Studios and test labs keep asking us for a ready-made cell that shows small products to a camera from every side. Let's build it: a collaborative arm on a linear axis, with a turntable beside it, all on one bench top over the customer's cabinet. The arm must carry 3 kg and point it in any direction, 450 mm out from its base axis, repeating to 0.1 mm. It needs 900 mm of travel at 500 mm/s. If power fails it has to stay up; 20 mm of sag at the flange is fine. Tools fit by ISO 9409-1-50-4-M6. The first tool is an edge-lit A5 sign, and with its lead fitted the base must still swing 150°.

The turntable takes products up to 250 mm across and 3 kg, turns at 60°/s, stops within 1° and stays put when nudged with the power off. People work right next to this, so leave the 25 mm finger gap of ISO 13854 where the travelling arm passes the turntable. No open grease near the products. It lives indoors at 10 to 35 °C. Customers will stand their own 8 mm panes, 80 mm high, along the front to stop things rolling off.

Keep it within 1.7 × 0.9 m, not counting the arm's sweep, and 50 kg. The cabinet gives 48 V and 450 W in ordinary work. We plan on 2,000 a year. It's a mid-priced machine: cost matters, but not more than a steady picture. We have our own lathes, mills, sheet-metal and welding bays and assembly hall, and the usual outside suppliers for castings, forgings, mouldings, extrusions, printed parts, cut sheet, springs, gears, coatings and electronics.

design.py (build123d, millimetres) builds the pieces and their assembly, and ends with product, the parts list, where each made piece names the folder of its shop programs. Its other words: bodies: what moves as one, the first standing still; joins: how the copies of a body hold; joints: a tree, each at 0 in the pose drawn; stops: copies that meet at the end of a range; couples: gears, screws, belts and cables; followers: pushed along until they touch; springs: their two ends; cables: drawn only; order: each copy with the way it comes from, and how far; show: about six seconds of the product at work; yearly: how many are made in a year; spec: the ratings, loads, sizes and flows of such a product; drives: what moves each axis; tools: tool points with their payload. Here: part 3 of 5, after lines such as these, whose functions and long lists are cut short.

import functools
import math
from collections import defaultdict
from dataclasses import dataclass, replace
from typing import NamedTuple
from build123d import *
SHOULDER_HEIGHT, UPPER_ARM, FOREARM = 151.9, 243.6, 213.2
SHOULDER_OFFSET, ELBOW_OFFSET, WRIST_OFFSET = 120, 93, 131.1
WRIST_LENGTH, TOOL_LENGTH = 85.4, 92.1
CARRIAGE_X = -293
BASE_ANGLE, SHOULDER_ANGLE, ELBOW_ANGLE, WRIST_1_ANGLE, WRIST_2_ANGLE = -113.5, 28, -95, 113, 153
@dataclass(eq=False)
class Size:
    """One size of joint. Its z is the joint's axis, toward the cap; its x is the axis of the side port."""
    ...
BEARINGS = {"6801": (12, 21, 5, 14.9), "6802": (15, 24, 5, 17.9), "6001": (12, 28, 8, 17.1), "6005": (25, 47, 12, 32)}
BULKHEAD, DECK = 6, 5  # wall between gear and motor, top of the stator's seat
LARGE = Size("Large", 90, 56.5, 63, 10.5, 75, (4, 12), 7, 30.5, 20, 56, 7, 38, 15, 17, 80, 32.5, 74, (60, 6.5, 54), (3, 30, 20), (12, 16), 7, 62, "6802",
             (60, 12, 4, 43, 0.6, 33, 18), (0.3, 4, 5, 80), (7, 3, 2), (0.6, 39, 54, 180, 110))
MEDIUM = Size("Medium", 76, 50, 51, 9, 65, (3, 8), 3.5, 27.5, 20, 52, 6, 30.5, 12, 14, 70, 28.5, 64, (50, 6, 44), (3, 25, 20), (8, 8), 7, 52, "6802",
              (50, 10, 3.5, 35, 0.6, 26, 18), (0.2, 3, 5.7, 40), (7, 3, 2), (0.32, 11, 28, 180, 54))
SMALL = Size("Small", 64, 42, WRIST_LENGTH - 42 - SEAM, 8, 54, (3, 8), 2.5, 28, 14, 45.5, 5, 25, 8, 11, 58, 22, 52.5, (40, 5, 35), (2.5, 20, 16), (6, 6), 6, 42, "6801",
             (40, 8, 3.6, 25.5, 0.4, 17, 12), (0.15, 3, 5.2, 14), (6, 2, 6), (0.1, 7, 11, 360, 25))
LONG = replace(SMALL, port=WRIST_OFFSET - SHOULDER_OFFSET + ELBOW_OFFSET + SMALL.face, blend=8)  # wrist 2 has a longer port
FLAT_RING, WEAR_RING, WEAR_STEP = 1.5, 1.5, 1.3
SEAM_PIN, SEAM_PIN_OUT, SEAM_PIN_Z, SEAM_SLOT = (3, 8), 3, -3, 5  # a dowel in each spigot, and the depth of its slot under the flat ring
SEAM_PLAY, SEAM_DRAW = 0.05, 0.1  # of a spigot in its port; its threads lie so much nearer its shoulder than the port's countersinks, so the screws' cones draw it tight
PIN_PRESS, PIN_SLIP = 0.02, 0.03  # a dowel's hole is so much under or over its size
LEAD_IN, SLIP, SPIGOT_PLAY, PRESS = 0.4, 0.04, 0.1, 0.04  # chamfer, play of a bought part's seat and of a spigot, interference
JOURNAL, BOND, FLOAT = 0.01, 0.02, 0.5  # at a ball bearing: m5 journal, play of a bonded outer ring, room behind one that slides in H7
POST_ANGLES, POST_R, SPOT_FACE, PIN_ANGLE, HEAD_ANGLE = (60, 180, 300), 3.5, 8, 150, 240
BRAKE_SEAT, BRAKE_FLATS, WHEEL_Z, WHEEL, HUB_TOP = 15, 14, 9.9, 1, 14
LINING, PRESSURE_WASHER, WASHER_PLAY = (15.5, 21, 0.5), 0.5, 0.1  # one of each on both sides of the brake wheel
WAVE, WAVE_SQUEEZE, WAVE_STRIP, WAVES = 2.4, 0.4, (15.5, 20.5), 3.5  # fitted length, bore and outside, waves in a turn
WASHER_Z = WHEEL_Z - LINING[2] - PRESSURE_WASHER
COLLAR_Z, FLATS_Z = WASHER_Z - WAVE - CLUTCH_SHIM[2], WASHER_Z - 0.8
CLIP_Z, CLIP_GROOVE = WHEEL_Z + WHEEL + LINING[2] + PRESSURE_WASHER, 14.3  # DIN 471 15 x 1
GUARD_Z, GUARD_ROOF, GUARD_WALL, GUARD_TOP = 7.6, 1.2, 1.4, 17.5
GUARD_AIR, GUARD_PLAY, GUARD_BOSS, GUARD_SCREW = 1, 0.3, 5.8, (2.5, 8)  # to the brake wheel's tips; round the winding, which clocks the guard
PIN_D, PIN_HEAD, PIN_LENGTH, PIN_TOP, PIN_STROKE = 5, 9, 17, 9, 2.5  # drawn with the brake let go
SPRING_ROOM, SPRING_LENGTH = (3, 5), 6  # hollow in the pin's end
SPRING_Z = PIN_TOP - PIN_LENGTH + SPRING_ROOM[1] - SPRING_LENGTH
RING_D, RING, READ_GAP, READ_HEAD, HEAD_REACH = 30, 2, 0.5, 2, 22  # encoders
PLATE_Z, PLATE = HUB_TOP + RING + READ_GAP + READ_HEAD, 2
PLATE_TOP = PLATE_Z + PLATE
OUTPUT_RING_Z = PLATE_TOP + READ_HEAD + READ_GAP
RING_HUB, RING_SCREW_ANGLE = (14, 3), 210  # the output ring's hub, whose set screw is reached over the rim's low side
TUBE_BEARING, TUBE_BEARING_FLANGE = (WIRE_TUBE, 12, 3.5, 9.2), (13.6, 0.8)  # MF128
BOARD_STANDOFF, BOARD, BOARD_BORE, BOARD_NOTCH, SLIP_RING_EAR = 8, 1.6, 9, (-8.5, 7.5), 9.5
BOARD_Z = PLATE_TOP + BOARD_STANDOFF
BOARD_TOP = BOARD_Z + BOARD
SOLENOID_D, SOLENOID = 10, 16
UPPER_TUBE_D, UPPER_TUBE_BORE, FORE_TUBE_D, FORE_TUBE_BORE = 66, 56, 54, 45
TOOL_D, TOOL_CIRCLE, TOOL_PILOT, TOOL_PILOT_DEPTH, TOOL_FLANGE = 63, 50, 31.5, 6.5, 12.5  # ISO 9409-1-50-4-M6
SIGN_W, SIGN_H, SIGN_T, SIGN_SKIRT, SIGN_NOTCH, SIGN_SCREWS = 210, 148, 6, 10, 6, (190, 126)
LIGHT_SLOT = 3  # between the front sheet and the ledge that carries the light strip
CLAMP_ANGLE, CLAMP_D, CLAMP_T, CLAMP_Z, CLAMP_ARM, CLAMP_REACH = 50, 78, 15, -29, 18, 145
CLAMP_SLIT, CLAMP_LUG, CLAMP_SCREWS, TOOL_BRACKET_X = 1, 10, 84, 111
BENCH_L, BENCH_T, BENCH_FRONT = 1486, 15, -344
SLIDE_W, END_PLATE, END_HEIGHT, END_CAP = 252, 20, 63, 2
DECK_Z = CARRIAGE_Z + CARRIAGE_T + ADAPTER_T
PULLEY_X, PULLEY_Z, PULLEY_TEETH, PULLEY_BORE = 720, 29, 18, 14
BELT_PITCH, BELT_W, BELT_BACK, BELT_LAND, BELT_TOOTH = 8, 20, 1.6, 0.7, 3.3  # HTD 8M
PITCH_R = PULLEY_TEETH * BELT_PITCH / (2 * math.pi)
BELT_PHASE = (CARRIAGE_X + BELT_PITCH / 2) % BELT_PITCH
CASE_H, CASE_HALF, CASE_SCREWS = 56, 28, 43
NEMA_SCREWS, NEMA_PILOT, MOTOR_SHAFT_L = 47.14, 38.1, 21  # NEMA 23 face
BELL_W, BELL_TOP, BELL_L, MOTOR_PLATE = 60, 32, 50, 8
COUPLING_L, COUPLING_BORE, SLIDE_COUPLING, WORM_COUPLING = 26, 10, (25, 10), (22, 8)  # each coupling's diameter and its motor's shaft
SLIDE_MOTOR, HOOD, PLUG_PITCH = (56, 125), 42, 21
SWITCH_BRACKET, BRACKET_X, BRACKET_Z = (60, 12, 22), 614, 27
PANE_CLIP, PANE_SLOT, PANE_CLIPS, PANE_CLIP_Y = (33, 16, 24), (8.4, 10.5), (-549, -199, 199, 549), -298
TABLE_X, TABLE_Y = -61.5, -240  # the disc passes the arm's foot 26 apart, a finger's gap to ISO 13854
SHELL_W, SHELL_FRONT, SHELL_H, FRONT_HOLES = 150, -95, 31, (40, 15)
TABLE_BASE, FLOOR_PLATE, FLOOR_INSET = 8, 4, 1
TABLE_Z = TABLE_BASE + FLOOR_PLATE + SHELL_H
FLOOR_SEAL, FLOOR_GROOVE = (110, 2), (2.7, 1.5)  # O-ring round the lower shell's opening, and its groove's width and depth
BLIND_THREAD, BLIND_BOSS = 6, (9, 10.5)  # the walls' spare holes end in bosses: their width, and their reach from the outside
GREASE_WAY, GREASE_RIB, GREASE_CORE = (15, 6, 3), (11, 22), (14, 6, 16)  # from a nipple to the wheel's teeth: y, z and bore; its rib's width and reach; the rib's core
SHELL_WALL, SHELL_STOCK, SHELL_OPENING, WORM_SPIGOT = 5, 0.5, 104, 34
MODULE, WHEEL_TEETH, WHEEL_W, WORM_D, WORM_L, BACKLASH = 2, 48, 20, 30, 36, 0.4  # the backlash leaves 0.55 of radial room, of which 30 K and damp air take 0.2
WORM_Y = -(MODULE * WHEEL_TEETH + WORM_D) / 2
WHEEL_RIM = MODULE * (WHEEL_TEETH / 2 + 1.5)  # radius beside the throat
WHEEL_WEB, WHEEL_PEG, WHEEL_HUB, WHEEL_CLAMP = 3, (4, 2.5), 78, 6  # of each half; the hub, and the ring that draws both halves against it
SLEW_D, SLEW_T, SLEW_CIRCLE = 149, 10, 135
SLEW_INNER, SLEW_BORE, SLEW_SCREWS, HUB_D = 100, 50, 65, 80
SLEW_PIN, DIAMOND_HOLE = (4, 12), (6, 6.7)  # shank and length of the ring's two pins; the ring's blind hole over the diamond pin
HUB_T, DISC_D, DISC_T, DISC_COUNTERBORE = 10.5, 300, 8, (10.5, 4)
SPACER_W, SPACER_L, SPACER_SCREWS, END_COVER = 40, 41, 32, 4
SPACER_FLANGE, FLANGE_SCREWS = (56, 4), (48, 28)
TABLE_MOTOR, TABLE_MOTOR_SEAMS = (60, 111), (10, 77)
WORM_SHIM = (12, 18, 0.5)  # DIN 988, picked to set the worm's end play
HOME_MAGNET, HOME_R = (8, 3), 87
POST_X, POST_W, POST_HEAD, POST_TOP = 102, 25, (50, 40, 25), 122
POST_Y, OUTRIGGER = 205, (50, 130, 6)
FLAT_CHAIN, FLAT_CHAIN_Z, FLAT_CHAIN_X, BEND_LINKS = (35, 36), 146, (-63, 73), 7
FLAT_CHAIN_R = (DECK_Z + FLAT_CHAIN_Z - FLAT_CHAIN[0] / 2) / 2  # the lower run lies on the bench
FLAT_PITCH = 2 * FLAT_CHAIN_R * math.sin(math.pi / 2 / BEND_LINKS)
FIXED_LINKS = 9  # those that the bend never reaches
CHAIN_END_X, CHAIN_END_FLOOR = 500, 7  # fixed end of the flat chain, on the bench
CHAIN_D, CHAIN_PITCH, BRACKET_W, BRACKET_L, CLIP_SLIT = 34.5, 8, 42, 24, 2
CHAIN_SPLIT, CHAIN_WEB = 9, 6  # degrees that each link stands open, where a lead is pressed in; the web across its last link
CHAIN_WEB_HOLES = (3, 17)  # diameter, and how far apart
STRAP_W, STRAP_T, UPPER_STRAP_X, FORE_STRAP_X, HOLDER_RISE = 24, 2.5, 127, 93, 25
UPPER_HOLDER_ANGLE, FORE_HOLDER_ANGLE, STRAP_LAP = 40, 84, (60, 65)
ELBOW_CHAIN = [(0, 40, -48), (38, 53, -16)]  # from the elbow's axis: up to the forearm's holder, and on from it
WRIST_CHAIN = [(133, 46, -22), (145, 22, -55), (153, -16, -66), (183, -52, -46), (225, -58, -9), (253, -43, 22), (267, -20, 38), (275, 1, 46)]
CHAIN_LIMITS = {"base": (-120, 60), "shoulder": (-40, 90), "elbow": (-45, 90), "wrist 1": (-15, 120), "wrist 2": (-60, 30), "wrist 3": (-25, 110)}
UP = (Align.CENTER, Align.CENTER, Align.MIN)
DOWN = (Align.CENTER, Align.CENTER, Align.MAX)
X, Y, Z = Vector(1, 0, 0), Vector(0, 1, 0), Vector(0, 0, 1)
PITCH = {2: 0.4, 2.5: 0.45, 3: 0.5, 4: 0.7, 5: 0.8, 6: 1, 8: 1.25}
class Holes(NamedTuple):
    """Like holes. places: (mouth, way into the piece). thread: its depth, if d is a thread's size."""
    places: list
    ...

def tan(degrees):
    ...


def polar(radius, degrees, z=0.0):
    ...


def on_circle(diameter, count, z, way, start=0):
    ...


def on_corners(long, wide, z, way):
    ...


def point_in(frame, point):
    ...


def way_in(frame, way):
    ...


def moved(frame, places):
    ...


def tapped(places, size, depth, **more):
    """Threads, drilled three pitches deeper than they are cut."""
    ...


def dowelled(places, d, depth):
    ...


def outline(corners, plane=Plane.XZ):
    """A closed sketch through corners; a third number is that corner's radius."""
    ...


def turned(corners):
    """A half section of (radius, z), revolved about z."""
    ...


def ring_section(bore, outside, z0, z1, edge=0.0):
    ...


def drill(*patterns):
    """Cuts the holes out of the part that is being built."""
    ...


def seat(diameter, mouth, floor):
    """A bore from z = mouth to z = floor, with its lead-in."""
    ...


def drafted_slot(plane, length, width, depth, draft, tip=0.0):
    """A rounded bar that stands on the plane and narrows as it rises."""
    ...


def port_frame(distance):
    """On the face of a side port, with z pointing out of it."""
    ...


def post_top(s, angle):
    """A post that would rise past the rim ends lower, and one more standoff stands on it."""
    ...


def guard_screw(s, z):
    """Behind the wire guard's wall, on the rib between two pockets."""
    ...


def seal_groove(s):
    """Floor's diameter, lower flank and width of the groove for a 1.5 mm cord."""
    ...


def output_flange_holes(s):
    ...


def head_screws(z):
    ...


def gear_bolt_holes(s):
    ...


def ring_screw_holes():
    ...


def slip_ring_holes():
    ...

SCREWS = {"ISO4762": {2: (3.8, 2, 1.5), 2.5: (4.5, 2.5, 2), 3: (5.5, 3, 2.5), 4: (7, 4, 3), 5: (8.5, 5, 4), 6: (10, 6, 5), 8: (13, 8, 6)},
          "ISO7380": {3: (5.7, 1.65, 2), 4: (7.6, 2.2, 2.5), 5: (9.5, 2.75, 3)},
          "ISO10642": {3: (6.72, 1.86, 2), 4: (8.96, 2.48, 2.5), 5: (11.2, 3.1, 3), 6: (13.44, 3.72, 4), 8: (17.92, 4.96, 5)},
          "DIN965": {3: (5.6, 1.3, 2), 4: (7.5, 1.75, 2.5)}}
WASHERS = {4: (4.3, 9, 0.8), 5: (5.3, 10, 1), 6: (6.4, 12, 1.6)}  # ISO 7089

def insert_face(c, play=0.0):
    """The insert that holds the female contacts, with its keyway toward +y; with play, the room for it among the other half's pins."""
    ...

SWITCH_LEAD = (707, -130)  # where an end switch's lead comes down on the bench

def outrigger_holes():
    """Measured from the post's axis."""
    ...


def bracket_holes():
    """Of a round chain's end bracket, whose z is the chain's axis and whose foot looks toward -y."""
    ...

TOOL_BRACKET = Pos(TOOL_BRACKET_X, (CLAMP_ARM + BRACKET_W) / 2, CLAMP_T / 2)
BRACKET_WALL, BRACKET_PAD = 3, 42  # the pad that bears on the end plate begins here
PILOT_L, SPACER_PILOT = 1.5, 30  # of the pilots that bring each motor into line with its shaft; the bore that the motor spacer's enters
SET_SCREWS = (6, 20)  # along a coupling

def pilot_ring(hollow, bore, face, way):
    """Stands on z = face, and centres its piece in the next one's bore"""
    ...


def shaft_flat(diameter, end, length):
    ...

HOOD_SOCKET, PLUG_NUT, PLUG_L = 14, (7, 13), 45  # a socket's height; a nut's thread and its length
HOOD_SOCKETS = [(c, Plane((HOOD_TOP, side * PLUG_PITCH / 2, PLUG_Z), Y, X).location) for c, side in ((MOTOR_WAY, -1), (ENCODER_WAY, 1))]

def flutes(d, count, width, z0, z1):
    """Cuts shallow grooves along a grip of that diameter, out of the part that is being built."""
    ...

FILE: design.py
def make_plug_grip(c):
    deep, long = PLUG_NUT
    with BuildPart() as grip:
        revolve(outline([(0, deep), (4.5, deep), (4.5, long), (7, long), (7, 29, 1.5), (5.2, 33), (5, 41), (5.5, 41.5), (5.5, PLUG_L, 1), (0, PLUG_L)]), Axis.Z)
        flutes(14, 6, 3.5, 20, 33)
        extrude(insert_face(c), amount=deep)
    return grip.part


def make_cable_coupling(d, length, cable):
    """A round plug in its socket, with their nuts and glands."""
    r, steps = d / 2, [(0, 0.8), (0.04, 0.95), (0.14, 0.87), (0.18, 0.93), (0.4, 0.85), (0.43, 1), (0.6, 0.85), (0.63, 0.93), (0.82, 0.87), (0.86, 0.95), (0.96, 0.8), (1, 0)]
    with BuildPart() as coupling:
        revolve(outline([(cable / 2, 0), *[(r * wide, length * z) for (start, wide), (end, _) in zip(steps, steps[1:]) for z in (start, end)], (cable / 2, length)]), Axis.Z)
        flutes(d, 10, d / 8, 0.42 * length, 0.61 * length)
    return coupling.part


def make_cable_tie(d, apart):
    """Drawn shut round a cable of diameter d along z and its neighbour so far along +x."""
    with BuildPart() as tie:
        with BuildSketch():
            SlotCenterPoint((apart / 2, 0), (0, 0), d + 2.4)
            SlotCenterPoint((apart / 2, 0), (0, 0), d, mode=Mode.SUBTRACT)
        extrude(amount=1.8, both=True)
        with Locations((0, d / 2 + 0.5, 0)):
            Box(6.4, 4.6, 6.2, align=(Align.CENTER, Align.MIN, Align.CENTER))
    return tie.part


def make_cable_tag():
    """A label folded round a lead that runs along z."""
    with BuildPart() as tag:
        with BuildSketch():
            Circle(1.5)
            Rectangle(17, 0.5, align=(Align.MIN, Align.CENTER))
            Circle(1.2, mode=Mode.SUBTRACT)
        extrude(amount=9.5, both=True)
    return tag.part


def pane_clip_holes():
    _, deep, high = PANE_CLIP
    return {"bench": tapped([(Vector(x, 0, 0), Z) for x in (-8, 8)], 4, PANE_SLOT[1] + 2),
            "pane": tapped([(Vector(x, -deep / 2, high - 8), Y) for x in (-8, 8)], 5, 5.8)}


def make_pane_clip():
    with BuildPart() as clip:
        Box(*PANE_CLIP, align=UP)
        with Locations((0, 0, PANE_SLOT[1])):
            Box(PANE_CLIP[0], PANE_SLOT[0], PANE_CLIP[2], align=UP, mode=Mode.SUBTRACT)
        drill(*pane_clip_holes().values())
    return clip.part


def make_nylon_screw():
    with BuildPart() as screw:  # slotted pan head, M5 x 6
        revolve(outline([(0, -6), (2.5, -6), (2.5, 0), (5, 0), (5, 3, 1.5), (0, 3)]), Axis.Z)
        with Locations((0, 0, 3)):
            Box(12, 1.2, 2.6, mode=Mode.SUBTRACT)
    return screw.part


# ================================================================ turntable
def shell_plan(inset=0.0, z=0.0):
    with BuildSketch(Plane.XY.offset(z)) as plan:
        with Locations((0, (SHELL_FRONT + SHELL_W / 2) / 2)):
            RectangleRounded(SHELL_W - 2 * inset, SHELL_W / 2 - SHELL_FRONT - 2 * inset, 5)
    return plan.sketch


def tie_places(side):
    return [Vector(side * (SHELL_W / 2 - 8), y, 0) for y in (SHELL_FRONT + 7.5, SHELL_W / 2 - 8)]


def shell_skin():
    with BuildPart() as skin:
        extrude(shell_plan(), amount=SHELL_H, taper=0.8)
        with BuildSketch(Plane((0, WORM_Y, 0))):  # pads for the worm's bearing carriers, with stock
            Rectangle(SHELL_W + 2 * SHELL_STOCK + 0.4, SPACER_W + 2)
        extrude(amount=SPACER_W / 2 + 1, taper=1)
        with Locations(*[at + Z * SHELL_H for at in tie_places(-1)]):  # cored behind the tapped holes
            Cone(2.4, 3.2, 17, align=DOWN, mode=Mode.SUBTRACT)
        rib = Plane((GREASE_RIB[1] / 2 - SHELL_W / 2, GREASE_WAY[0], SHELL_H), X, -Z)  # and over the grease way
        add(drafted_slot(rib, *GREASE_CORE, 2, 1), mode=Mode.SUBTRACT)
    return skin.part


@functools.cache
def shell_room():
    """The hollow of half a gear case, with the half seats for the worm"""
    roof = SHELL_H - SHELL_WALL
    with BuildPart() as room:
        extrude(shell_plan(SHELL_WALL, -1), amount=roof + 1, taper=2)
        for at in tie_places(1) + tie_places(-1):
            way = Vector(math.copysign(1, at.X), math.copysign(1, at.Y))
            add(drafted_slot(Plane(at + way * 3 + Z * (roof + 1), way, -Z), 19.5, 11, roof + 1, 2), mode=Mode.SUBTRACT)
        for angle in range(0, 360, 45):  # bosses under the slewing ring's screws, tied to a wall that is near
            tie = 8 * (angle in (0, 90, 180))
            add(drafted_slot(Plane(polar((SLEW_CIRCLE + tie) / 2, angle, roof + 1), polar(1, angle), -Z), 11 + tie, 11, 6, 4), mode=Mode.SUBTRACT)
        holes = shell_holes()
        for name, (wide, reach) in (("front", BLIND_BOSS), ("switch", BLIND_BOSS), ("nipple", GREASE_RIB)):
            for at, way in holes[name].places:
                add(drafted_slot(Plane(Vector(at.X, at.Y, roof + 1) + way * reach / 2, way, -Z), reach + 0.5, wide, roof + 1 - at.Z + wide / 2 - 0.5, 2), mode=Mode.SUBTRACT)
        with Locations((0, 0, roof - 1)):
            Cone(SHELL_OPENING / 2 + 0.4, SHELL_OPENING / 2, SHELL_WALL + 1, align=UP)
        with Locations((0, WORM_Y, 0)):
            Cylinder(WORM_SPIGOT / 2 - SHELL_STOCK, SHELL_W + 4, rotation=(0, 90, 0))
    return room.part


HOME_SWITCH_Z = 16  # of its screw, over the parting


def slewing_pins(z, way):
    """A round dowel and a diamond pin locate the slewing ring, and with it the wheel's distance from the worm"""
    return on_circle(SLEW_CIRCLE, 2, z, way, 22.5)


def shell_holes():
    half, nipple = SPACER_SCREWS / 2, [(Vector(-SHELL_W / 2, *GREASE_WAY[:2]), X)]
    return {"ring": tapped(on_circle(SLEW_CIRCLE, 8, SHELL_H, -Z), 5, 12),
            "dowels": dowelled(slewing_pins(SHELL_H, -Z), SLEW_PIN[0] - PIN_PRESS, SHELL_WALL + 1),
            "ties": Holes([(at + Z * SHELL_H, -Z) for at in tie_places(1)], 4.5, SHELL_H + 1, counter=(8, 5)),
            "nuts": tapped([(at, Z) for at in tie_places(-1)], 4, 15.5),
            "worm": tapped([(Vector(side * SHELL_W / 2, WORM_Y + y, half), -side * X) for side in (-1, 1) for y in (-half, half)], 3, 10),
            "front": tapped([(Vector(side * FRONT_HOLES[0], SHELL_FRONT, FRONT_HOLES[1]), Y) for side in (-1, 1)], 5, BLIND_THREAD),
            "switch": tapped([(Vector(SHELL_W / 2, -20, HOME_SWITCH_Z), -X)], 3, BLIND_THREAD),
            "nipple": tapped(nipple, 6, 7.5), "grease": Holes(nipple, GREASE_WAY[2], GREASE_RIB[1] + 1)}


def make_gear_shell():
    """Half the turntable's case: z = 0 is the parting, on the worm's axis, which is closed with flange sealant."""
    with BuildPart() as shell:
        add(shell_skin())
        add(shell_room(), mode=Mode.SUBTRACT)
        Box(SHELL_W, 400, 100, mode=Mode.INTERSECT)
        for side in (-1, 1):
            add(Plane((side * SHELL_W / 2, WORM_Y, 0), Z, side * X).location * seat(WORM_SPIGOT, 0, -9), mode=Mode.SUBTRACT)
        drill(*shell_holes().values())
    return shell.part


def make_table_base():
    with BuildPart() as base:
        extrude(shell_plan(), amount=TABLE_BASE)
        drill(Holes(on_circle(SLEW_CIRCLE, 4, 0, Z, 45), 9, TABLE_BASE + 1))
    return base.part


def floor_holes():
    """Four screws hold the plate to the gear case, and the four from under the bench pass through it."""
    return {"case": Holes(on_circle(SLEW_CIRCLE, 4, 0, Z), 5.5, FLOOR_PLATE + 1, sink=11.4), "bench": Holes(on_circle(SLEW_CIRCLE, 4, 0, Z, 45), 5.5, FLOOR_PLATE + 1)}


def make_floor_plate():
    """It shuts the gear case from below, and keeps its grease in."""
    (wide, deep), middle = FLOOR_GROOVE, sum(FLOOR_SEAL)
    with BuildPart() as plate:
        extrude(shell_plan(FLOOR_INSET), amount=FLOOR_PLATE)
        revolve(outline(ring_section(middle - wide, middle + wide, FLOOR_PLATE - deep, FLOOR_PLATE)), Axis.Z, mode=Mode.SUBTRACT)
        drill(*floor_holes().values())
    return plate.part

def make_floor_seal():
    with BuildPart() as ring:
        Torus(sum(FLOOR_SEAL) / 2, FLOOR_SEAL[1] / 2)
    return ring.part


def make_grease_nipple():
    with BuildPart() as nipple:  # DIN 3405 A, M6
        with BuildSketch():
            RegularPolygon(3.5, 6, major_radius=False)
        extrude(amount=3)
        revolve(outline([(1.25, -5.5), (2.4, -5.5), (3, -4.9), (3, 0), (1.25, 0)]), Axis.Z)
        with Locations((0, 0, 3)):
            Cone(1, 2.8, 1.5, align=DOWN, mode=Mode.SUBTRACT)
    return nipple.part


def carrier_holes(length, sink=0):
    return Holes(on_corners(SPACER_SCREWS, SPACER_SCREWS, length, -Z), 3.4, length + 1, sink=sink)


CARRIER_BORE, WORM_COUPLING_Z = 24, SHELL_W / 2 + SPACER_L + MOTOR_PLATE - 9 - COUPLING_L


def spacer_holes():
    return {"ties": carrier_holes(SPACER_L), "flange": Holes(on_corners(*FLANGE_SCREWS, SPACER_L, -Z), 4.5, SPACER_FLANGE[1] + 1),
            "key": Holes([(Vector(SPACER_W / 2, 0, WORM_COUPLING_Z - SHELL_W / 2 + z), -X) for z in SET_SCREWS], 5, 10)}


def bearing_carrier(length, bore_to):
    """A square block on z = 0 whose spigot enters the gear case and holds one of the worm's bearings."""
    _, outside, width, _ = BEARINGS["6001"]
    r = (WORM_SPIGOT - SPIGOT_PLAY) / 2
    with BuildPart() as carrier:
        with BuildSketch():
            RectangleRounded(SPACER_W, SPACER_W, 2)
        extrude(amount=length)
        revolve(outline([(0, -width), (r - LEAD_IN, -width), (r, LEAD_IN - width), (r, 0), (0, 0)]), Axis.Z)
        add(seat(outside, -width, 0), mode=Mode.SUBTRACT)
        Cylinder(CARRIER_BORE / 2, bore_to, align=UP, mode=Mode.SUBTRACT)
    return carrier.part


def make_motor_spacer():
    with BuildPart() as spacer:
        add(bearing_carrier(SPACER_L, SPACER_L))
        with BuildSketch(Plane.XY.offset(SPACER_L)):
            RectangleRounded(SPACER_FLANGE[0], SPACER_FLANGE[0], 3)
            Circle(CARRIER_BORE / 2, mode=Mode.SUBTRACT)
        extrude(amount=-SPACER_FLANGE[1])
        add(pilot_ring(CARRIER_BORE, SPACER_PILOT, SPACER_L, 1))
        drill(*spacer_holes().values())
    return spacer.part


def make_worm_cover():
    with BuildPart() as cover:
        add(bearing_carrier(END_COVER, 1))
        drill(carrier_holes(END_COVER, 6.8))
    return cover.part


def table_motor_plate_holes():
    """The spacer's four long screws pass through it with their heads."""
    return {"ties": carrier_holes(MOTOR_PLATE)._replace(d=5.9),
            "threads": tapped(on_corners(NEMA_SCREWS, NEMA_SCREWS, MOTOR_PLATE, -Z) + on_corners(*FLANGE_SCREWS, MOTOR_PLATE, -Z), 4, MOTOR_PLATE + 1)._replace(depth=MOTOR_PLATE + 2)}


def make_table_motor_plate():
    with BuildPart() as plate:
        with BuildSketch():
            RectangleRounded(TABLE_MOTOR[0] + 2, TABLE_MOTOR[0] + 2, 3)
        extrude(amount=MOTOR_PLATE)
        with Locations((0, 0, MOTOR_PLATE)):
            CounterBoreHole(SPACER_PILOT / 2, NEMA_PILOT / 2 + 0.05, 2)
        add(seat(SPACER_PILOT, 0, PILOT_L), mode=Mode.SUBTRACT)
        drill(*table_motor_plate_holes().values())
    return plate.part


WORM_END = WORM_COUPLING_Z + 12


def worm_section():
    bore, _, width, _ = BEARINGS["6001"]
    end, r, tip, stub = SHELL_W / 2, (bore + JOURNAL) / 2, WORM_D / 2 + MODULE, (COUPLING_BORE - SLIP) / 2

    def half(shoulder):
        return [(r - LEAD_IN, end), (r, end - LEAD_IN), (r, shoulder), (8, shoulder), (8, WORM_L / 2), (tip - 1, WORM_L / 2), (tip, WORM_L / 2 - 1)]
    return [(0, -end), *[(a, -z) for a, z in half(end - width - WORM_SHIM[2])], *half(end - width)[::-1], (stub, end), (stub, WORM_END - 0.5), (stub - 0.5, WORM_END), (0, WORM_END)]


def make_worm():
    """One start, right hand; a groove's middle lies on -y at z = 0."""
    lead, r = math.pi * MODULE, WORM_D / 2
    root, over = lead / 4 - 1.25 * MODULE * tan(20), lead / 4 + 1.25 * MODULE * tan(20)
    with BuildPart() as groove:
        with BuildLine() as turn:
            Helix(lead, lead, r)
        sweep(outline([(r - 1.25 * MODULE, -root), (r + 1.25 * MODULE, -over), (r + 1.25 * MODULE, over), (r - 1.25 * MODULE, root)]), turn.line, is_frenet=True)
    with BuildPart() as worm:
        revolve(outline(worm_section(), Plane.YZ), Axis.Z)
        for k in range(-4, 4):
            add(Pos(0, 0, (k + 0.25) * lead) * groove.part, mode=Mode.SUBTRACT, clean=False)
        shaft_flat(COUPLING_BORE, WORM_END, 10)
    return worm.part


def worm_wheel_section():
    bore, rim, face = SLEW_BORE / 2 + 0.05, WHEEL_HUB / 2 + 3, WHEEL_W / 2
    return [(bore, 0), (WHEEL_RIM - face * tan(1), 0), (WHEEL_RIM, face), (rim + 2.5, face), (rim, WHEEL_WEB, 1.5), (bore + 0.5, WHEEL_WEB), (bore, WHEEL_WEB - 0.5)]


def wheel_screw_holes(z, depth, d=5.1):
    """Close round the screws, whose shanks carry the torque."""
    return Holes(on_circle(SLEW_SCREWS, 4, z, Z), d, depth)


def worm_wheel_holes():
    return [wheel_screw_holes(0, WHEEL_WEB + 1), Holes(on_circle(SLEW_SCREWS, 2, 0, Z, -30), WHEEL_PEG[0] + 0.2, WHEEL_WEB + 1)]


def tooth_gap(z):
    """What the worm's thread sweeps out of the wheel at that height, as the two turn together."""
    pitch = MODULE * WHEEL_TEETH / 2

    def flank(radius, side):
        angles = []
        for turn in (k / 200 for k in range(-80, 81)):
            across = -WORM_Y - radius * math.cos(turn)
            out = math.hypot(across, z) - WORM_D / 2
            thread = (math.pi * MODULE / 2 + BACKLASH) / 2 - out * tan(20) + side * MODULE / 2 * math.atan2(z, across)
            angles += [turn - (radius * math.sin(turn) - thread) / pitch] * (out < 1.8 * MODULE)
        return polar(radius, 180 / WHEEL_TEETH + side * math.degrees(max(angles)))
    root, top = -WORM_Y - math.sqrt((WORM_D / 2 + 1.25 * MODULE) ** 2 - z**2), WHEEL_RIM + 0.15
    with BuildSketch(Plane.XY.offset(z)) as gap:
        with BuildLine():
            for side in (-1, 1):
                ThreePointArc(*[flank(r, side) for r in (root, (root + top) / 2, top)])
            for r in (root, top):
                Line(flank(r, -1), flank(r, 1))
        make_face()
    return gap.sketch


def make_worm_wheel():
    """One of two like halves that meet in the throat: rim and teeth wrap the worm, and two or three teeth touch its thread along lines across the whole width."""
    with BuildPart() as gap:
        loft([tooth_gap((WHEEL_W / 2 + 1) * k / 3 - 0.5) for k in range(4)])
    with BuildPart() as wheel:
        with BuildSketch(Plane.XZ) as section:
            add(outline(worm_wheel_section(), Plane.XY))
            with Locations((-WORM_Y, 0)):
                Circle(WORM_D / 2 - MODULE, mode=Mode.SUBTRACT)
        revolve(section.sketch, Axis.Z)
        drill(*worm_wheel_holes())
        with PolarLocations(SLEW_SCREWS / 2, 2, 30):  # pegs line its teeth up with the other half's
            Cylinder(WHEEL_PEG[0] / 2, WHEEL_PEG[1], align=DOWN)
        chamfer(wheel.edges().group_by(Axis.Z)[0], 0.4)
        with PolarLocations(0, WHEEL_TEETH):
            add(gap.part, mode=Mode.SUBTRACT, clean=False)
    return wheel.part


def wheel_hub_section():
    r, low, top = SLEW_BORE / 2 - SLIP, -WHEEL_WEB - WHEEL_CLAMP / 2, SHELL_H + 0.5
    return [(r - 4, low), (r - 0.5, low), (r, low + 0.5), (r, WHEEL_WEB), (WHEEL_HUB / 2, WHEEL_WEB), (WHEEL_HUB / 2, top), (r, top), (r, top + 2.5), (r - 0.5, top + 3), (r - 4, top + 3)]


def wheel_hub_holes():
    return wheel_screw_holes(WHEEL_WEB, SHELL_H)


def make_wheel_hub():
    with BuildPart() as hub:
        revolve(outline(wheel_hub_section()), Axis.Z)
        drill(wheel_hub_holes())
    return hub.part


def wheel_clamp_holes():
    return wheel_screw_holes(0, WHEEL_CLAMP + 1, 5.3)


def make_wheel_clamp_ring():
    with BuildPart() as ring:
        revolve(outline(ring_section(SLEW_BORE + 0.4, WHEEL_HUB, 0, WHEEL_CLAMP)), Axis.Z)
        drill(wheel_clamp_holes())
    return ring.part


def make_slewing_outer_ring():
    r, pins = SLEW_INNER / 2 + 0.1, slewing_pins(0, Z)
    with BuildPart() as ring:
        revolve(outline([(r, 0), (SLEW_D / 2, 0), (SLEW_D / 2, SLEW_T - 0.5), (SLEW_D / 2 - 0.5, SLEW_T), (r, SLEW_T), (r, 7.1), (r + 8, 7.1), (r + 8, 2.9), (r, 2.9)]), Axis.Z)
        drill(Holes(on_circle(SLEW_CIRCLE, 8, SLEW_T, -Z), 5.5, SLEW_T + 1), dowelled(pins[:1], SLEW_PIN[0] + PIN_SLIP, 7.5),
              dowelled(pins[1:], DIAMOND_HOLE[0] + PIN_SLIP, DIAMOND_HOLE[1]))
    return ring.part


def slewing_holes():
    return [tapped(on_circle(SLEW_SCREWS, 8, SLEW_T + 1, -Z), 5, SLEW_T + 0.5)]


def make_slewing_inner_ring():
    r = SLEW_INNER / 2
    with BuildPart() as ring:
        revolve(outline([(SLEW_BORE / 2, 0.5), (r, 0.5), (r, 3), (r + 8, 3), (r + 8, 7), (r, 7), (r, SLEW_T + 1), (SLEW_BORE / 2, SLEW_T + 1)]), Axis.Z)
        drill(*slewing_holes())
    return ring.part


def disc_hub_section():
    r = SLEW_BORE / 2 - SLIP
    return [(r - 4, -3), (r - 0.5, -3), (r, -2.5), (r, 0), (HUB_D / 2, 0), (HUB_D / 2, HUB_T - 0.5), (HUB_D / 2 - 0.5, HUB_T), (r - 4, HUB_T)]


def disc_hub_holes(top=HUB_T):
    return Holes(on_circle(SLEW_SCREWS, 4, top, -Z, 45), 5.3, top + 1)


def disc_holes():
    return {"screws": disc_hub_holes(DISC_T)._replace(counter=DISC_COUNTERBORE),
            "magnet": Holes([(Vector(0, HOME_R, 0), Z)], HOME_MAGNET[0] + 0.1, HOME_MAGNET[1])}  # it trips the home switch


def make_disc_hub():
    with BuildPart() as hub:
        revolve(outline(disc_hub_section()), Axis.Z)
        drill(disc_hub_holes())
    return hub.part


def make_disc():
    with BuildPart() as disc:
        Cylinder(DISC_D / 2, DISC_T, align=UP)
        drill(*disc_holes().values())
    return disc.part


def make_home_magnet():
    return turned(ring_section(0, HOME_MAGNET[0], 0, HOME_MAGNET[1]))


def make_home_switch():
    """Its tab lies on the gear case's side at x = 0."""
    with BuildPart() as switch:
        extrude(outline([(0, -4), (1.5, -4), (1.5, 11), (20, 11), (20, 24), (0, 24)]), amount=5, both=True)
        drill(Holes([(Vector(1.5, 0, 0), -X)], 3.4, 2))
    return switch.part


# ================================================================ display
def sign_holes():
    return Holes(on_circle(TOOL_CIRCLE, 4, SIGN_T, -Z, 45), 6.6, SIGN_T + 1, sink=13.6)


def sign_corner_holes():
    return Holes(on_corners(*SIGN_SCREWS, SIGN_T, -Z), 4.5, SIGN_T + 1)


def make_display_back():
    """Tinted; it reaches below the front sheet for the light's ledge, and leaves room for its lead along two edges."""
    w, h = SIGN_W / 2, SIGN_H / 2
    with BuildPart() as sheet:
        extrude(outline([(-w, -h - SIGN_SKIRT), (w, -h - SIGN_SKIRT), (w, -h - 4), (w - SIGN_NOTCH + 2, -h - 4, 3), (w - SIGN_NOTCH + 2, h - SIGN_NOTCH + 1, 6), (-w, h - SIGN_NOTCH + 1)], Plane.XY), amount=SIGN_T)
        drill(sign_holes(), sign_corner_holes())
    return sheet.part


def make_display_front():
    with BuildPart() as sheet:
        Box(SIGN_W, SIGN_H, SIGN_T, align=UP)
        drill(sign_corner_holes())
    return sheet.part


def make_light_ledge():
    """Bonded to the display's back; the strip sticks to its top, y = 0, and shines up into the front sheet's edge."""
    with BuildPart() as ledge:
        Box(SIGN_W, SIGN_SKIRT - LIGHT_SLOT, SIGN_T, align=(Align.CENTER, Align.MAX, Align.MIN))
    return ledge.part


def make_light_strip():
    with BuildPart() as strip:
        Box(SIGN_W - 10, 1, 5, align=(Align.CENTER, Align.MIN, Align.MIN))
        with Locations((0, 1, 1)):
            with GridLocations(16, 0, 12, 1):
                Box(5, 1.5, 3, align=(Align.CENTER, Align.MIN, Align.MIN))
    return strip.part


def clamp_holes(with_arm):
    places = [(Vector(CLAMP_LUG, side * CLAMP_SCREWS / 2, CLAMP_T / 2), -X) for side in (-1, 1)]
    if not with_arm:
        return [Holes(places, 4.5, CLAMP_LUG)]
    bracket = [(at + way * 4, way) for at, way in moved(TOOL_BRACKET, bracket_holes().places)]
    return [tapped(places + bracket, 4, CLAMP_LUG + 1.5)]


def make_tool_clamp(with_arm):
    """Half of the collar round the tool flange; one half carries the arm for the chain's end."""
    with BuildPart() as half:
        with BuildSketch() as plan:
            Circle(CLAMP_D / 2)
            RectangleRounded(2 * CLAMP_LUG, CLAMP_SCREWS + 10, 1.5)
            if with_arm:
                Rectangle(CLAMP_REACH, CLAMP_ARM, align=(Align.MIN, Align.CENTER))
                fillet(plan.vertices().filter_by_position(Axis.X, CLAMP_D / 2 - 5, CLAMP_D / 2), 10)
            Circle(TOOL_D / 2, mode=Mode.SUBTRACT)
            split(bisect_by=Plane.YZ.offset(CLAMP_SLIT / 2))
        extrude(amount=CLAMP_T)
        drill(*clamp_holes(with_arm))
    return half.part


# ================================================================ chains and their holders
def make_outrigger():
    wide, long, thick = OUTRIGGER
    with BuildPart() as plate:
        with BuildSketch():
            with Locations((0, wide / 2 - long / 2)):
                RectangleRounded(wide, long, 4)
        extrude(amount=thick)
        drill(*outrigger_holes().values())
    return plate.part


POST_L = POST_TOP - POST_HEAD[2] - OUTRIGGER[2]


def post_section():
    with BuildSketch() as section:
        RectangleRounded(POST_W, POST_W, 1.5)
        Circle(2.5, mode=Mode.SUBTRACT)
        with PolarLocations(POST_W / 2, 4):  # T-slots
            Polygon((1, -3), (1, 3), (-2, 3), (-2, 6.5), (-4, 6.5), (-7.5, 3), (-7.5, -3), (-4, -6.5), (-2, -6.5), (-2, -3), align=None, mode=Mode.SUBTRACT)
    return section.sketch


def post_holes():
    return [tapped([(Vector(0, 0, 0), Z), (Vector(0, 0, POST_L), -Z)], 6, 14)]


def make_post():
    with BuildPart() as post:
        extrude(post_section(), amount=POST_L)
        drill(*post_holes())
    return post.part


def post_head_holes():
    top = POST_HEAD[2]
    return {"post": Holes([(Vector(0, 0, top), -Z)], 6.6, top + 1, counter=(11, 11)), "chain": tapped([(Vector(x, side * 9.5, top), -Z) for x, side in ((-12, -1), (12, 1))], 4, 11)}


def make_post_head():
    with BuildPart() as head:
        Box(*POST_HEAD, align=UP)
        drill(*post_head_holes().values())
    return head.part


def flat_links(pins):
    """Adds the links between these (x, z) pivots to the part that is being built; they are one solid"""
    (high, wide), pins = FLAT_CHAIN, [Vector(p) for p in pins]
    for k, (a, b) in enumerate(zip(pins, pins[1:])):
        middle = Plane.XZ.location * Pos((a + b) / 2) * Rot(0, 0, math.degrees(math.atan2((b - a).Y, (b - a).X)))
        with BuildSketch(*[middle * Pos(0, 0, side * (wide / 2 - 2.5 + 1.5 * (k % 2))) for side in (-1, 1)]) as plates:  # inner and outer in turn
            SlotCenterToCenter((b - a).length, high - 0.6 * (1 - k % 2))
        extrude(plates.sketch, amount=1, both=True)
        with Locations(*[middle * Pos(0, side * (high / 2 - 2)) for side in (-1, 1)]):  # cross bars
            Box(26, 3, wide - 3.4)
        with Locations(*[Plane.XZ.location * Pos(a.X, a.Y, side * (wide / 2 - 0.7)) for side in (-1, 1)]):  # pivots
            Cylinder(6, 2.6)


def bend_pins():
    """From the bend's centre, down to the bench."""
    return [tuple(polar(FLAT_CHAIN_R, 90 + 180 * k / BEND_LINKS))[:2] for k in range(1, BEND_LINKS + 1)]


def fixed_run_pins():
    """From the fixed bracket."""
    return [(-FLAT_CHAIN[0] / 2 - k * FLAT_PITCH, FLAT_CHAIN[0] / 2) for k in range(FIXED_LINKS + 1)]


def make_flat_chain_run(pins):
    with BuildPart() as run:
        flat_links(pins)
    return run.part


CHAIN_FOOT_Z = FLAT_CHAIN_Z - FLAT_CHAIN[0] / 2


def make_flat_chain():
    """The end bracket and its first link, which travel with the carriage."""
    (high, wide), start = FLAT_CHAIN, FLAT_CHAIN_X[1]
    with BuildPart() as chain:
        with BuildSketch(Plane.XZ.offset(wide / 2 - 2)):  # the bracket's cheek
            with Locations((start, FLAT_CHAIN_Z)):
                Circle(high / 2 - 0.1)
            Polygon((start, CHAIN_FOOT_Z), (start + 38, CHAIN_FOOT_Z), (start + 38, FLAT_CHAIN_Z + 1), (start + 8, FLAT_CHAIN_Z + 14), align=None)
        extrude(amount=2)
        mirror(about=Plane.XZ)
        flat_links([(start, FLAT_CHAIN_Z), (start - FLAT_PITCH, FLAT_CHAIN_Z)])
        split(bisect_by=Plane.YZ.offset(start - FLAT_PITCH - 8))
        with Locations((start + 38, 0, CHAIN_FOOT_Z)):  # the bracket's floor and tie comb
            Box(46, wide - 2, 4, align=UP)
            Box(66, 8, 4, align=UP)
            with Locations((33, 0, 0)):  # the comb's head keeps the tie on
                Box(3, 16, 4, align=UP)
        feet = [(Vector(POST_X + at.X, at.Y, CHAIN_FOOT_Z + 4), way) for at, way in post_head_holes()["chain"].places]
        with Locations(*[(at.X, at.Y, POST_TOP) for at, _ in feet]):
            Cylinder(4, CHAIN_FOOT_Z - POST_TOP, align=UP)
        drill(Holes(feet, 4.5, 12))
    return chain.part


def chain_end_holes():
    return Holes([(Vector(x, 0, CHAIN_END_FLOOR), -Z) for x in (20, 44)], 4.3, CHAIN_END_FLOOR + 1, sink=8)


def make_chain_end():
    """The flat chain's fixed bracket"""
    high, wide = FLAT_CHAIN
    with BuildPart() as end:
        extrude(outline([(0, 0), (56, 0), (56, high / 2), (20, high), (0, high, 10)]), amount=wide / 2, both=True)
        with BuildSketch(*[Plane.XZ.offset(side * (wide / 2 - 0.75)) for side in (-1, 1)]):  # eyes for the last link's pivots
            with Locations(fixed_run_pins()[0]):
                SlotCenterPoint((high / 2, 0), (0, 0), high - 8)
                Circle(6, mode=Mode.SUBTRACT)
        extrude(amount=0.75, both=True)
        with Locations((0, 0, CHAIN_END_FLOOR)):
            Box(120, wide - 4, high, align=UP, mode=Mode.SUBTRACT)
        drill(chain_end_holes())
    return end.part


def chain_path(points):
    """Places and headings at even steps along a curve."""
    path = Edge.make_spline([Vector(p) for p in points]) if len(points) > 2 else Edge.make_line(*points)
    count = int(path.length / CHAIN_PITCH)
    return [(path.position_at(k / count), path.tangent_at(k / count)) for k in range(count + 1)]


def make_round_chain(points, split, open_end=False):
    """A run of the round chain that keeps its shape; its cupped links are one solid"""
    r, links = CHAIN_D / 2, [Plane(at, way.cross(Vector(split)).cross(way), way).location for at, way in chain_path(points)]
    with BuildPart() as link:
        revolve(outline([(r - 7, -5.5), (r - 2.6, -5.5), (r, 2), (r, 5.5), (r - 5.5, 5.5)]), Axis.Z, 360 - CHAIN_SPLIT)
    with BuildPart() as chain:
        add([at * Rot(0, 0, k % 2 * CHAIN_SPLIT / 2) * link.part.solid() for k, at in enumerate(links)], clean=False)
        if open_end:
            with Locations(links[0]):
                Box(CHAIN_WEB, CHAIN_D - 8, CHAIN_PITCH)
                with GridLocations(0, CHAIN_WEB_HOLES[1], 1, 2):
                    Cylinder(CHAIN_WEB_HOLES[0] / 2, CHAIN_PITCH, mode=Mode.SUBTRACT)
    return chain.part


def make_chain_bracket():
    with BuildPart() as bracket:
        with BuildSketch():
            RectangleRounded(BRACKET_W, BRACKET_W, 6)
        extrude(amount=BRACKET_L / 2, both=True)
        with Locations((0, 2 - BRACKET_W / 2, 0)):
            Box(BRACKET_W + 20, 4, 12)
        Cylinder(CHAIN_D / 2, BRACKET_L, mode=Mode.SUBTRACT)
        Box(CLIP_SLIT, BRACKET_W, BRACKET_L, align=(Align.CENTER, Align.MIN, Align.CENTER), mode=Mode.SUBTRACT)
        drill(bracket_holes())
    return bracket.part


def strap_loop(d, grow=0.0):
    """Round a tube about z, and over the saddle that stands on it at +x."""
    r, nose = d / 2 + grow, 12 + grow
    centre = d / 2 + 3 - 12
    lean = math.degrees(math.acos((r - nose) / centre))
    with BuildSketch() as loop:
        with BuildLine():
            big = ThreePointArc(polar(r, lean), (-r, 0), polar(r, -lean))
            small = ThreePointArc(X * centre + polar(nose, lean), (centre + nose, 0), X * centre + polar(nose, -lean))
            Line(big @ 0, small @ 0)
            Line(big @ 1, small @ 1)
        make_face()
    return loop.sketch


def make_strap(d):
    with BuildPart() as strap:
        extrude(strap_loop(d, STRAP_T), amount=STRAP_W / 2, both=True)
        revolve(outline(ring_section(d + STRAP_T, d + 4 * STRAP_T, -STRAP_W / 2, STRAP_W / 2), Plane.XZ.rotated((0, 0, STRAP_LAP[0]))), Axis.Z, STRAP_LAP[1])  # its free end laps it
        extrude(strap_loop(d), amount=STRAP_W / 2, both=True, mode=Mode.SUBTRACT)
    return strap.part


def make_chain_holder(d):
    """A saddle for a tube about z, with a ring for the chain; the strap passes through a slot between them."""
    with BuildPart() as holder:
        with Locations((d / 2 + 3, 0, 0)):
            Box(14, 22, STRAP_W + 8)
        with Locations((d / 2 + HOLDER_RISE, 0, 0)):
            Cylinder(BRACKET_W / 2 + 1, 16)
            with Locations((-BRACKET_W / 2, 0, STRAP_W / 2 + 4)):  # comb for cable ties
                with GridLocations(0, 8, 1, 3):
                    Box(4, 4, 10, align=UP)
                    with Locations((0, 0, 10)):
                        Box(5, 6.5, 3, align=UP)
            Cylinder(CHAIN_D / 2, 2 * STRAP_W, mode=Mode.SUBTRACT)
            Box(BRACKET_W, CLIP_SLIT, 16, align=(Align.MIN, Align.CENTER, Align.CENTER), mode=Mode.SUBTRACT)
        Cylinder(d / 2, 2 * STRAP_W, mode=Mode.SUBTRACT)
        add(make_strap(d), mode=Mode.SUBTRACT)
    return holder.part


# ================================================================ where everything stands
class Joint(NamedTuple):
    name: str
    size: Size
    case: Location  # the housing's frame
    out: Location  # the same frame, turned with the output
    case_body: str
    out_body: str


BENCH = Pos(0, 0, BENCH_T)
CARRIAGE = BENCH * Pos(CARRIAGE_X, 0, 0)
FOOT = CARRIAGE * Pos(0, 0, DECK_Z)
CHAIN_BEND, CHAIN_END = FOOT * Pos(FLAT_CHAIN_X[0], POST_Y, FLAT_CHAIN_Z - FLAT_CHAIN_R), BENCH * Pos(CHAIN_END_X, POST_Y, 0)
ON_FOOT = FOOT * Pos(0, 0, SHOULDER_HEIGHT)
J1 = Joint("base", LARGE, ON_FOOT * Rot(0, 0, BASE_ANGLE), ON_FOOT, "shoulder link", "carriage")
ON_J1 = J1.case * port_frame(SHOULDER_OFFSET)
J2 = Joint("shoulder", LARGE, ON_J1 * Rot(0, 0, 180 + SHOULDER_ANGLE), ON_J1, "upper arm", "shoulder link")
ELBOW = J2.case * Pos(UPPER_ARM, 0, -ELBOW_OFFSET) * Rot(0, 0, ELBOW_ANGLE)
J3 = Joint("elbow", MEDIUM, J2.case * Pos(UPPER_ARM, 0, 0) * Rot(0, 0, 180), ELBOW * Pos(0, 0, ELBOW_OFFSET), "upper arm", "forearm")
ON_FOREARM = ELBOW * Pos(FOREARM, 0, 0) * Rot(0, 180, 0)
J4 = Joint("wrist 1", SMALL, ON_FOREARM, ON_FOREARM * Rot(0, 0, WRIST_1_ANGLE), "forearm", "wrist 1 link")
ON_J4 = J4.out * port_frame(LONG.port - SMALL.face).inverse()
J5 = Joint("wrist 2", LONG, ON_J4, ON_J4 * Rot(0, 0, WRIST_2_ANGLE), "wrist 1 link", "wrist 2 link")
ON_J5 = J5.out * port_frame(WRIST_LENGTH).inverse()
J6 = Joint("wrist 3", SMALL, ON_J5, ON_J5, "wrist 2 link", "tool")
JOINTS = (J1, J2, J3, J4, J5, J6)
TOOL = J6.out * Pos(0, 0, -TOOL_LENGTH)
SIGN = TOOL * Plane((0, 0, 0), -Y, -Z).location
COLLAR = SIGN * Pos(0, 0, CLAMP_Z) * Rot(0, 0, CLAMP_ANGLE)
UPPER_HOLDER = port_frame(UPPER_STRAP_X) * Rot(0, 0, UPPER_HOLDER_ANGLE)
FORE_HOLDER = port_frame(FORE_STRAP_X) * Rot(0, 0, FORE_HOLDER_ANGLE)
UPPER_CHAIN = [point_in(UPPER_HOLDER, (UPPER_TUBE_D / 2 + HOLDER_RISE, 0, z)) for z in (-20, 21)]
FORE_CHAIN = [*ELBOW_CHAIN, *[point_in(FORE_HOLDER, (FORE_TUBE_D / 2 + HOLDER_RISE, 0, z)) for z in (-16, -8, 0, 8, 16)], *WRIST_CHAIN]
ENDS = (BENCH, BENCH * Rot(0, 0, 180))
PULLEYS = [BENCH * Plane((side * PULLEY_X, 0, PULLEY_Z), Z, Y).location * Rot(0, 0, math.degrees((BELT_PHASE - BELT_PITCH) / PITCH_R)) for side in (1, -1)]
PULLEY_NAMES = ("drive pulley", "idler pulley")
BELL = BENCH * Plane((PULLEY_X, CASE_HALF, PULLEY_Z), -X, Y).location
SLIDE_STEPPER = BENCH * Plane((PULLEY_X, CASE_HALF + BELL_L + MOTOR_PLATE, PULLEY_Z), Z, -Y).location
MOTOR_HOOD = SLIDE_STEPPER * Pos(0, 0, -SLIDE_MOTOR[1])
PLUGS = [MOTOR_HOOD * at * Pos(0, 0, HOOD_SOCKET - PLUG_NUT[0]) for _, at in HOOD_SOCKETS]
MARKERS = [Plane(point_in(plug, Z * (PLUG_L + 5)) + lean * 2.5, z_dir=Z + lean).location for plug, lean in zip(PLUGS, (Vector(-0.18, 0), Vector(0.22, 0.18)))]
LIGHT_LABEL = FOOT * Plane((200, 212, 84), z_dir=(0.15, -0.45, -0.9)).location
BRACKETS = [BENCH * Plane((side * BRACKET_X, -SLIDE_W / 2, BRACKET_Z), side * X, -Y).location for side in (1, -1)]
SWITCHES = [at * Pos(19, -4.5 * side, SWITCH_BRACKET[1] - BRACKET_WALL) for at, side in zip(BRACKETS, (1, -1))]
TABLE = BENCH * Pos(TABLE_X, TABLE_Y, TABLE_Z)
WORM = TABLE * Plane((0, WORM_Y, 0), Z, X).location
SPACER = WORM * Pos(0, 0, SHELL_W / 2)
TABLE_STEPPER = SPACER * Pos(0, 0, SPACER_L + MOTOR_PLATE) * Rot(180, 0, 0)
HOME_SWITCH = TABLE * Pos(shell_holes()["switch"].places[0][0] - X * HOME_SWITCH_Z * tan(0.8)) * Rot(0, -0.8, 0)
ARM_COUPLING, ARM_COUPLING_L = FOOT * Plane((183, 200, 116), z_dir=(-0.08, -0.25, -1)).location, 100
LIGHT_COUPLING, LIGHT_COUPLING_L = FOOT * Plane((158, 143, 22), z_dir=(-1, -0.1, -0.08)).location, 68
TABLE_COUPLING, TABLE_COUPLING_L = BENCH * Plane((41, TABLE_Y - 63, 7), z_dir=(-0.3, 1, 0)).location, LIGHT_COUPLING_L
MOTOR_TIES = [BENCH * Plane(at, Y, heading).location for at, heading in (((692, 240, 179), (-1, 0, 0.15)), ((660, 250, 133), (0.3, 0, -1)))]
CHAIN_TIE = FOOT * Plane((POST_X + 37, POST_Y, CHAIN_FOOT_Z + 10), -Z, X).location
TAGS = [BENCH * Plane((side * 690.5, SWITCH_LEAD[1], 20.5), (-0.6, 0, -0.8 * side), (0.8 * side, 0, -0.6)).location for side in (1, -1)]

places, pieces, bodies = defaultdict(list), {}, defaultdict(list, frame=[])
joins, joints, couples, followers, drives, springs, stops, order = ([] for _ in range(8))


def put(name, body, *frames):
    """Places copies of a piece on a body, and gives their names."""
    names = [f"{name}-{len(places[name]) + k + 1}" for k in range(len(frames))]
    places[name] += frames
    bodies[body] += names
    return names


def fasten(standard, size, length, body, frame, where, sunk=0.0, clear=3, grade=""):
    """A screw at each place; gives one step of the order for each way that they come from."""
    name = f"{SCREW_NAMES[standard]} M{size}x{length}"
    pieces[name] = {"bought": f"{standard} M{size}x{length} {grade}".strip(), "finish": "blackened steel" if grade else "stainless steel"}
    if standard == "DIN965":
        pieces[name] = {"bought": f"countersunk Torx screw DIN 965 M{size}x{length}", "material": "steel", "finish": "zinc steel",
                        "threads": [thread(True, size, (0, 0, -SCREWS[standard][size][1]), (0, 0, -length))]}
    steps = defaultdict(list)
    for at, way in moved(frame, where):
        steps[tuple(round(-v, 6) + 0 for v in way)] += put(name, body, Plane(at + way * sunk, z_dir=-way).location)
    return [{"put": names, "from": list(way), "travel": length + sunk + clear} for way, names in steps.items()]


def fasten_on_washers(standard, size, length, body, frame, where):
    washers = put(f"Washer M{size}", body, *[Plane(at, z_dir=-way).location for at, way in moved(frame, where)])
    return [step(washers, frame, -where[0][1], 30), *fasten(standard, size, length, body, frame, where, -WASHERS[size][2])]


def thread(male, size, start, end, pitch=0):
    return {"male": male, "d": size, "pitch": pitch or PITCH[size], "from": list(start), "to": list(end)}


def threads(*patterns):
    return [thread(False, h.d, at, at + way * h.thread, h.fine) for h in patterns for at, way in h.places]


def step(names, frame, way, travel=130, **more):
    return {"put": names, "from": list(way_in(frame, way)), "travel": travel, **more}


def group(name, steps, frame, way, travel=130):
    return [{"group": name, "steps": steps}, step(["@" + name], frame, way, travel)]


def join(how, *pairs):
    joins.extend([a, b, how] for these, those in pairs for a in these for b in those)


def axis(name, kind, on, moves, frame, way=Z, **more):
    joints.append({"name": name, "type": kind, "on": on, "moves": moves, "at": list(frame.position), "axis": list(way_in(frame, way)), **more})


def ball_bearing(code, shaft_body, seat_body, frame):
    return put(f"Bearing {code} inner ring", shaft_body, frame), put(f"Bearing {code} outer ring", seat_body, frame)


SCREW_NAMES = {"ISO4762": "Cap screw", "ISO7380": "Button screw", "ISO10642": "Countersunk screw", "DIN965": "Seam screw"}


def seam_pin(s, body, owner, port):
    """The step that presses a dowel into the spigot for that port."""
    pin = put("Dowel 3x8", body, port * Plane(((s.socket - SEAM_PLAY) / 2 + SEAM_PIN_OUT, 0, SEAM_PIN_Z), z_dir=-X).location)
    join("press", (pin, owner))
    return step(pin, port, X, 20)


def pinned_tube(name, body, *ends):
    """A tube with the dowels of both its spigots goes into the port of its first end."""
    tube = put(name, body, ends[0][1])
    return group(name.lower(), [{"put": tube}, *[seam_pin(s, body, tube, port) for s, port in ends]], ends[0][1], Z)

def build_joint(j, travel):
    """Places one joint's pieces, and gives the steps that put it together, all but its cap."""
    s, case, out, fixed, rotor, pin_body = j.size, j.case, j.out, j.case_body, j.name + " rotor", j.name + " brake pin"
    size, gear_screw, armature, clutch = s.name + " ", s.gear_screws[0], j.name + " brake plunger", j.name + " brake wheel"

    def at(z, frame=case):
        return frame * Pos(0, 0, z)

    housing = put("Long small housing" if s is LONG else size + "housing", fixed, case)
    wear_ring = put(size + "wear ring", fixed, at(WEAR_STEP - s.nose))
    stator, winding = put(size + "stator", fixed, at(s.stator_z)), put(size + "winding", fixed, at(s.stator_z))
    rear = ball_bearing(s.bearing, rotor, fixed, at(s.bulkhead))
    front = ball_bearing(s.bearing, rotor, j.out_body, at(s.gear_z - BEARINGS[s.bearing][2]))
    flexspline, spline = put(size + "flexspline", fixed, at(s.gear_z)), put(size + "circular spline", j.out_body, at(s.gear_z, out))
    rollers = put(size + "roller bearing outer ring", fixed, at(s.gear_z)) + put(size + "roller bearing inner ring", j.out_body, at(s.gear_z, out))
    generator, shaft = put(size + "wave generator", rotor, at(s.gear_z)), put(size + "input shaft", rotor, case)
    flange, tube = put(size + "output flange", j.out_body, out), put("Slip ring tube" if j is J6 else size + "wire tube", j.out_body, out)
    seal = put(size + "rotary seal", j.out_body, at(seal_groove(s)[1] + 1, out))
    hub, magnets = put(size + "rotor hub", rotor, case), put(size + "magnet ring", rotor, at(s.stator_z))
    shim, wave = put("Clutch shim", rotor, at(COLLAR_Z)), put(size + "wave spring", rotor, at(WASHER_Z - WAVE))
    washers, clip = put("Pressure washer", rotor, at(WASHER_Z), at(CLIP_Z - PRESSURE_WASHER)), put("Hub circlip", rotor, at(CLIP_Z))
    wheel, linings = put(size + "brake wheel", clutch, at(WHEEL_Z)), put("Brake lining", clutch, at(WHEEL_Z - LINING[2]), at(WHEEL_Z + WHEEL))
    guard = put(size + "wire guard", fixed, case)
    brake, heads = case * Pos(polar(s.pin_r, PIN_ANGLE)), case * Rot(0, 0, HEAD_ANGLE)
    spring_seat, pin_end = at(SPRING_Z, brake), at(SPRING_Z + SPRING_LENGTH, brake)
    spring, pin = put("Brake spring", fixed, spring_seat), put("Brake pin", pin_body, at(PIN_TOP, brake))
    solenoid, plunger = put("Brake solenoid", fixed, at(PLATE_TOP, brake)), put("Solenoid plunger", armature, at(PLATE_TOP, brake))
    motor_ring, output_ring = put("Motor encoder ring", rotor, at(HUB_TOP)), put("Output encoder ring", j.out_body, at(OUTPUT_RING_Z))
    ring_screw = put("Set screw M2x3", j.out_body, *[at(OUTPUT_RING_Z) * Plane(mouth, z_dir=-way).location for mouth, way in ring_screw_holes().places])
    steady = [put(f"Tube bearing {ring} ring", body, at(PLATE_TOP + TUBE_BEARING_FLANGE[1])) for ring, body in (("inner", j.out_body), ("outer", fixed))]
    motor_head, output_head = put("Motor read head", fixed, at(PLATE_Z - READ_HEAD, heads)), put("Output read head", fixed, at(PLATE_TOP, heads))
    plate, board = put(size + "mounting plate", fixed, at(PLATE_Z)), put(size + "drive board", fixed, at(BOARD_Z))
    risers = put(f"Standoff M3x{BOARD_STANDOFF}", fixed, *[case * Pos(top) for a in POST_ANGLES if (top := post_top(s, a)).Z < PLATE_Z])
    lower = put(f"Standoff M3x{BOARD_STANDOFF}", fixed, *[case * Rot(0, 0, a) * Pos(s.posts, 0, PLATE_TOP) for a in POST_ANGLES])
    upper = put(f"Standoff M3x{s.standoff}", fixed, *[case * Rot(0, 0, a) * Pos(s.posts, 0, BOARD_TOP) for a in POST_ANGLES])

    join("press", (wear_ring, housing), (generator + hub + rear[0] + front[0] + motor_ring, shaft), (tube, flange), (steady[1], plate))
    join("glue", (stator + rear[1], housing), (magnets, hub), (linings, wheel))
    join("snap", (clip, hub))
    # the rotor is pressed on while the shaft's front end still stands free on an anvil, and the front bearing while its rear end does
    steps = [{"put": housing}, step(wear_ring, case, -Z), step(stator + winding, case, Z),
             step(guard, case, Z), *fasten("ISO4762", *GUARD_SCREW, fixed, case, [(guard_screw(s, GUARD_Z + GUARD_ROOF), -Z)], clear=40),
             *group(j.name + " gear", [{"put": flexspline + spline + rollers + generator}, step(shaft, case, Z), step(rear[0] + rear[1], case, Z)], case, -Z),
             *fasten("ISO4762", gear_screw, s.gear_screws[1], fixed, at(s.gear_z), gear_bolt_holes(s).places, grade="12.9"), step(spring + risers, case, Z), step(pin, case, Z),
             *group(rotor, [{"put": hub}, step(magnets, case, -Z), step(shim, case, Z), step(wave, case, Z), step(washers[:1], case, Z),
                            *group(clutch, [{"put": wheel}, step(linings[:1], case, -Z), step(linings[1:], case, Z)], case, Z),
                            step(washers[1:], case, Z), step(clip, case, Z)], case, Z), step(motor_ring, case, Z),
             step(front[0] + front[1], case, -Z),
             *group(j.name + " output", [{"put": flange}, step(tube, case, -Z), seam_pin(s, j.out_body, flange, at(s.face, out)), {"put": seal, "in_place": "opened"}], case, -Z),
             *fasten("ISO4762", gear_screw, s.gear_screws[2], j.out_body, out, output_flange_holes(s)["gear"].places, grade="12.9"),
             *group(j.name + " plate", [{"put": plate}, step(steady[0] + steady[1], case, Z), step(motor_head, case, -Z), step(output_head, case, Z),
                                        *fasten("ISO4762", 2, 6, fixed, heads, head_screws(PLATE_TOP + READ_HEAD)), step(solenoid + plunger, case, Z)], case, Z),
             step(lower, case, Z), step(output_ring, case, Z), step(ring_screw, case, polar(1, RING_SCREW_ANGLE))]
    if j is J6:
        slip_ring = put("Slip ring case", fixed, at(BOARD_TOP)) + put("Slip ring rotor", j.out_body, at(BOARD_TOP, out))
        screws = [(mouth - Z * BOARD, way) for mouth, way in slip_ring_holes().places]
        steps += group("wrist 3 board", [{"put": board}, step(slip_ring, case, Z), *fasten("ISO4762", 2, 4, fixed, at(BOARD_TOP), screws)], case, Z)
    else:
        bush = put("Wire bush", fixed, at(BOARD_TOP))
        join("glue", (bush, board))
        steps += [step(board, case, Z), step(bush, case, Z)]
    steps.append(step(upper, case, Z))

    carried = j in (J1, J2)  # these two housings turn, and their outputs stand
    axis(j.name, "hinge", *((j.out_body, fixed) if carried else (fixed, j.out_body)), at(s.gear_z + s.gear_length / 2), **({"range": travel} if travel else {}))
    axis(rotor, "hinge", fixed, rotor, at(s.bulkhead))
    axis(clutch, "hinge", rotor, clutch, at(WHEEL_Z + WHEEL / 2), holds_by=washers[:1] + linings[:1])
    axis(armature, "slide", fixed, armature, at(PLATE_TOP + SOLENOID / 2, brake), range=[0, PIN_STROKE], holds_by=solenoid + plunger)  # only while the coil has current
    axis(pin_body, "slide", fixed, pin_body, at(DECK, brake), range=[0, PIN_STROKE])
    followers.append({"joint": pin_body, "between": pin + plunger, "toward": 1})
    springs.append({"copy": spring[0], "from": [fixed, list(spring_seat.position)], "to": [pin_body, list(pin_end.position)]})
    stops.extend({"joint": armature, "at": end, "between": solenoid + plunger} for end in (0, PIN_STROKE))
    couples.append({"follows": rotor, "drive": j.name, "ratio": -GEAR_RATIO if carried else GEAR_RATIO, "between": generator + (flexspline if carried else spline), "unit": True})
    drives.append({"joint": j.name, "by": stator + magnets, "rated": s.rating[1], "peak": s.rating[2], "speed": s.rating[3], "brake": True, "limits": list(CHAIN_LIMITS[j.name])})
    return steps
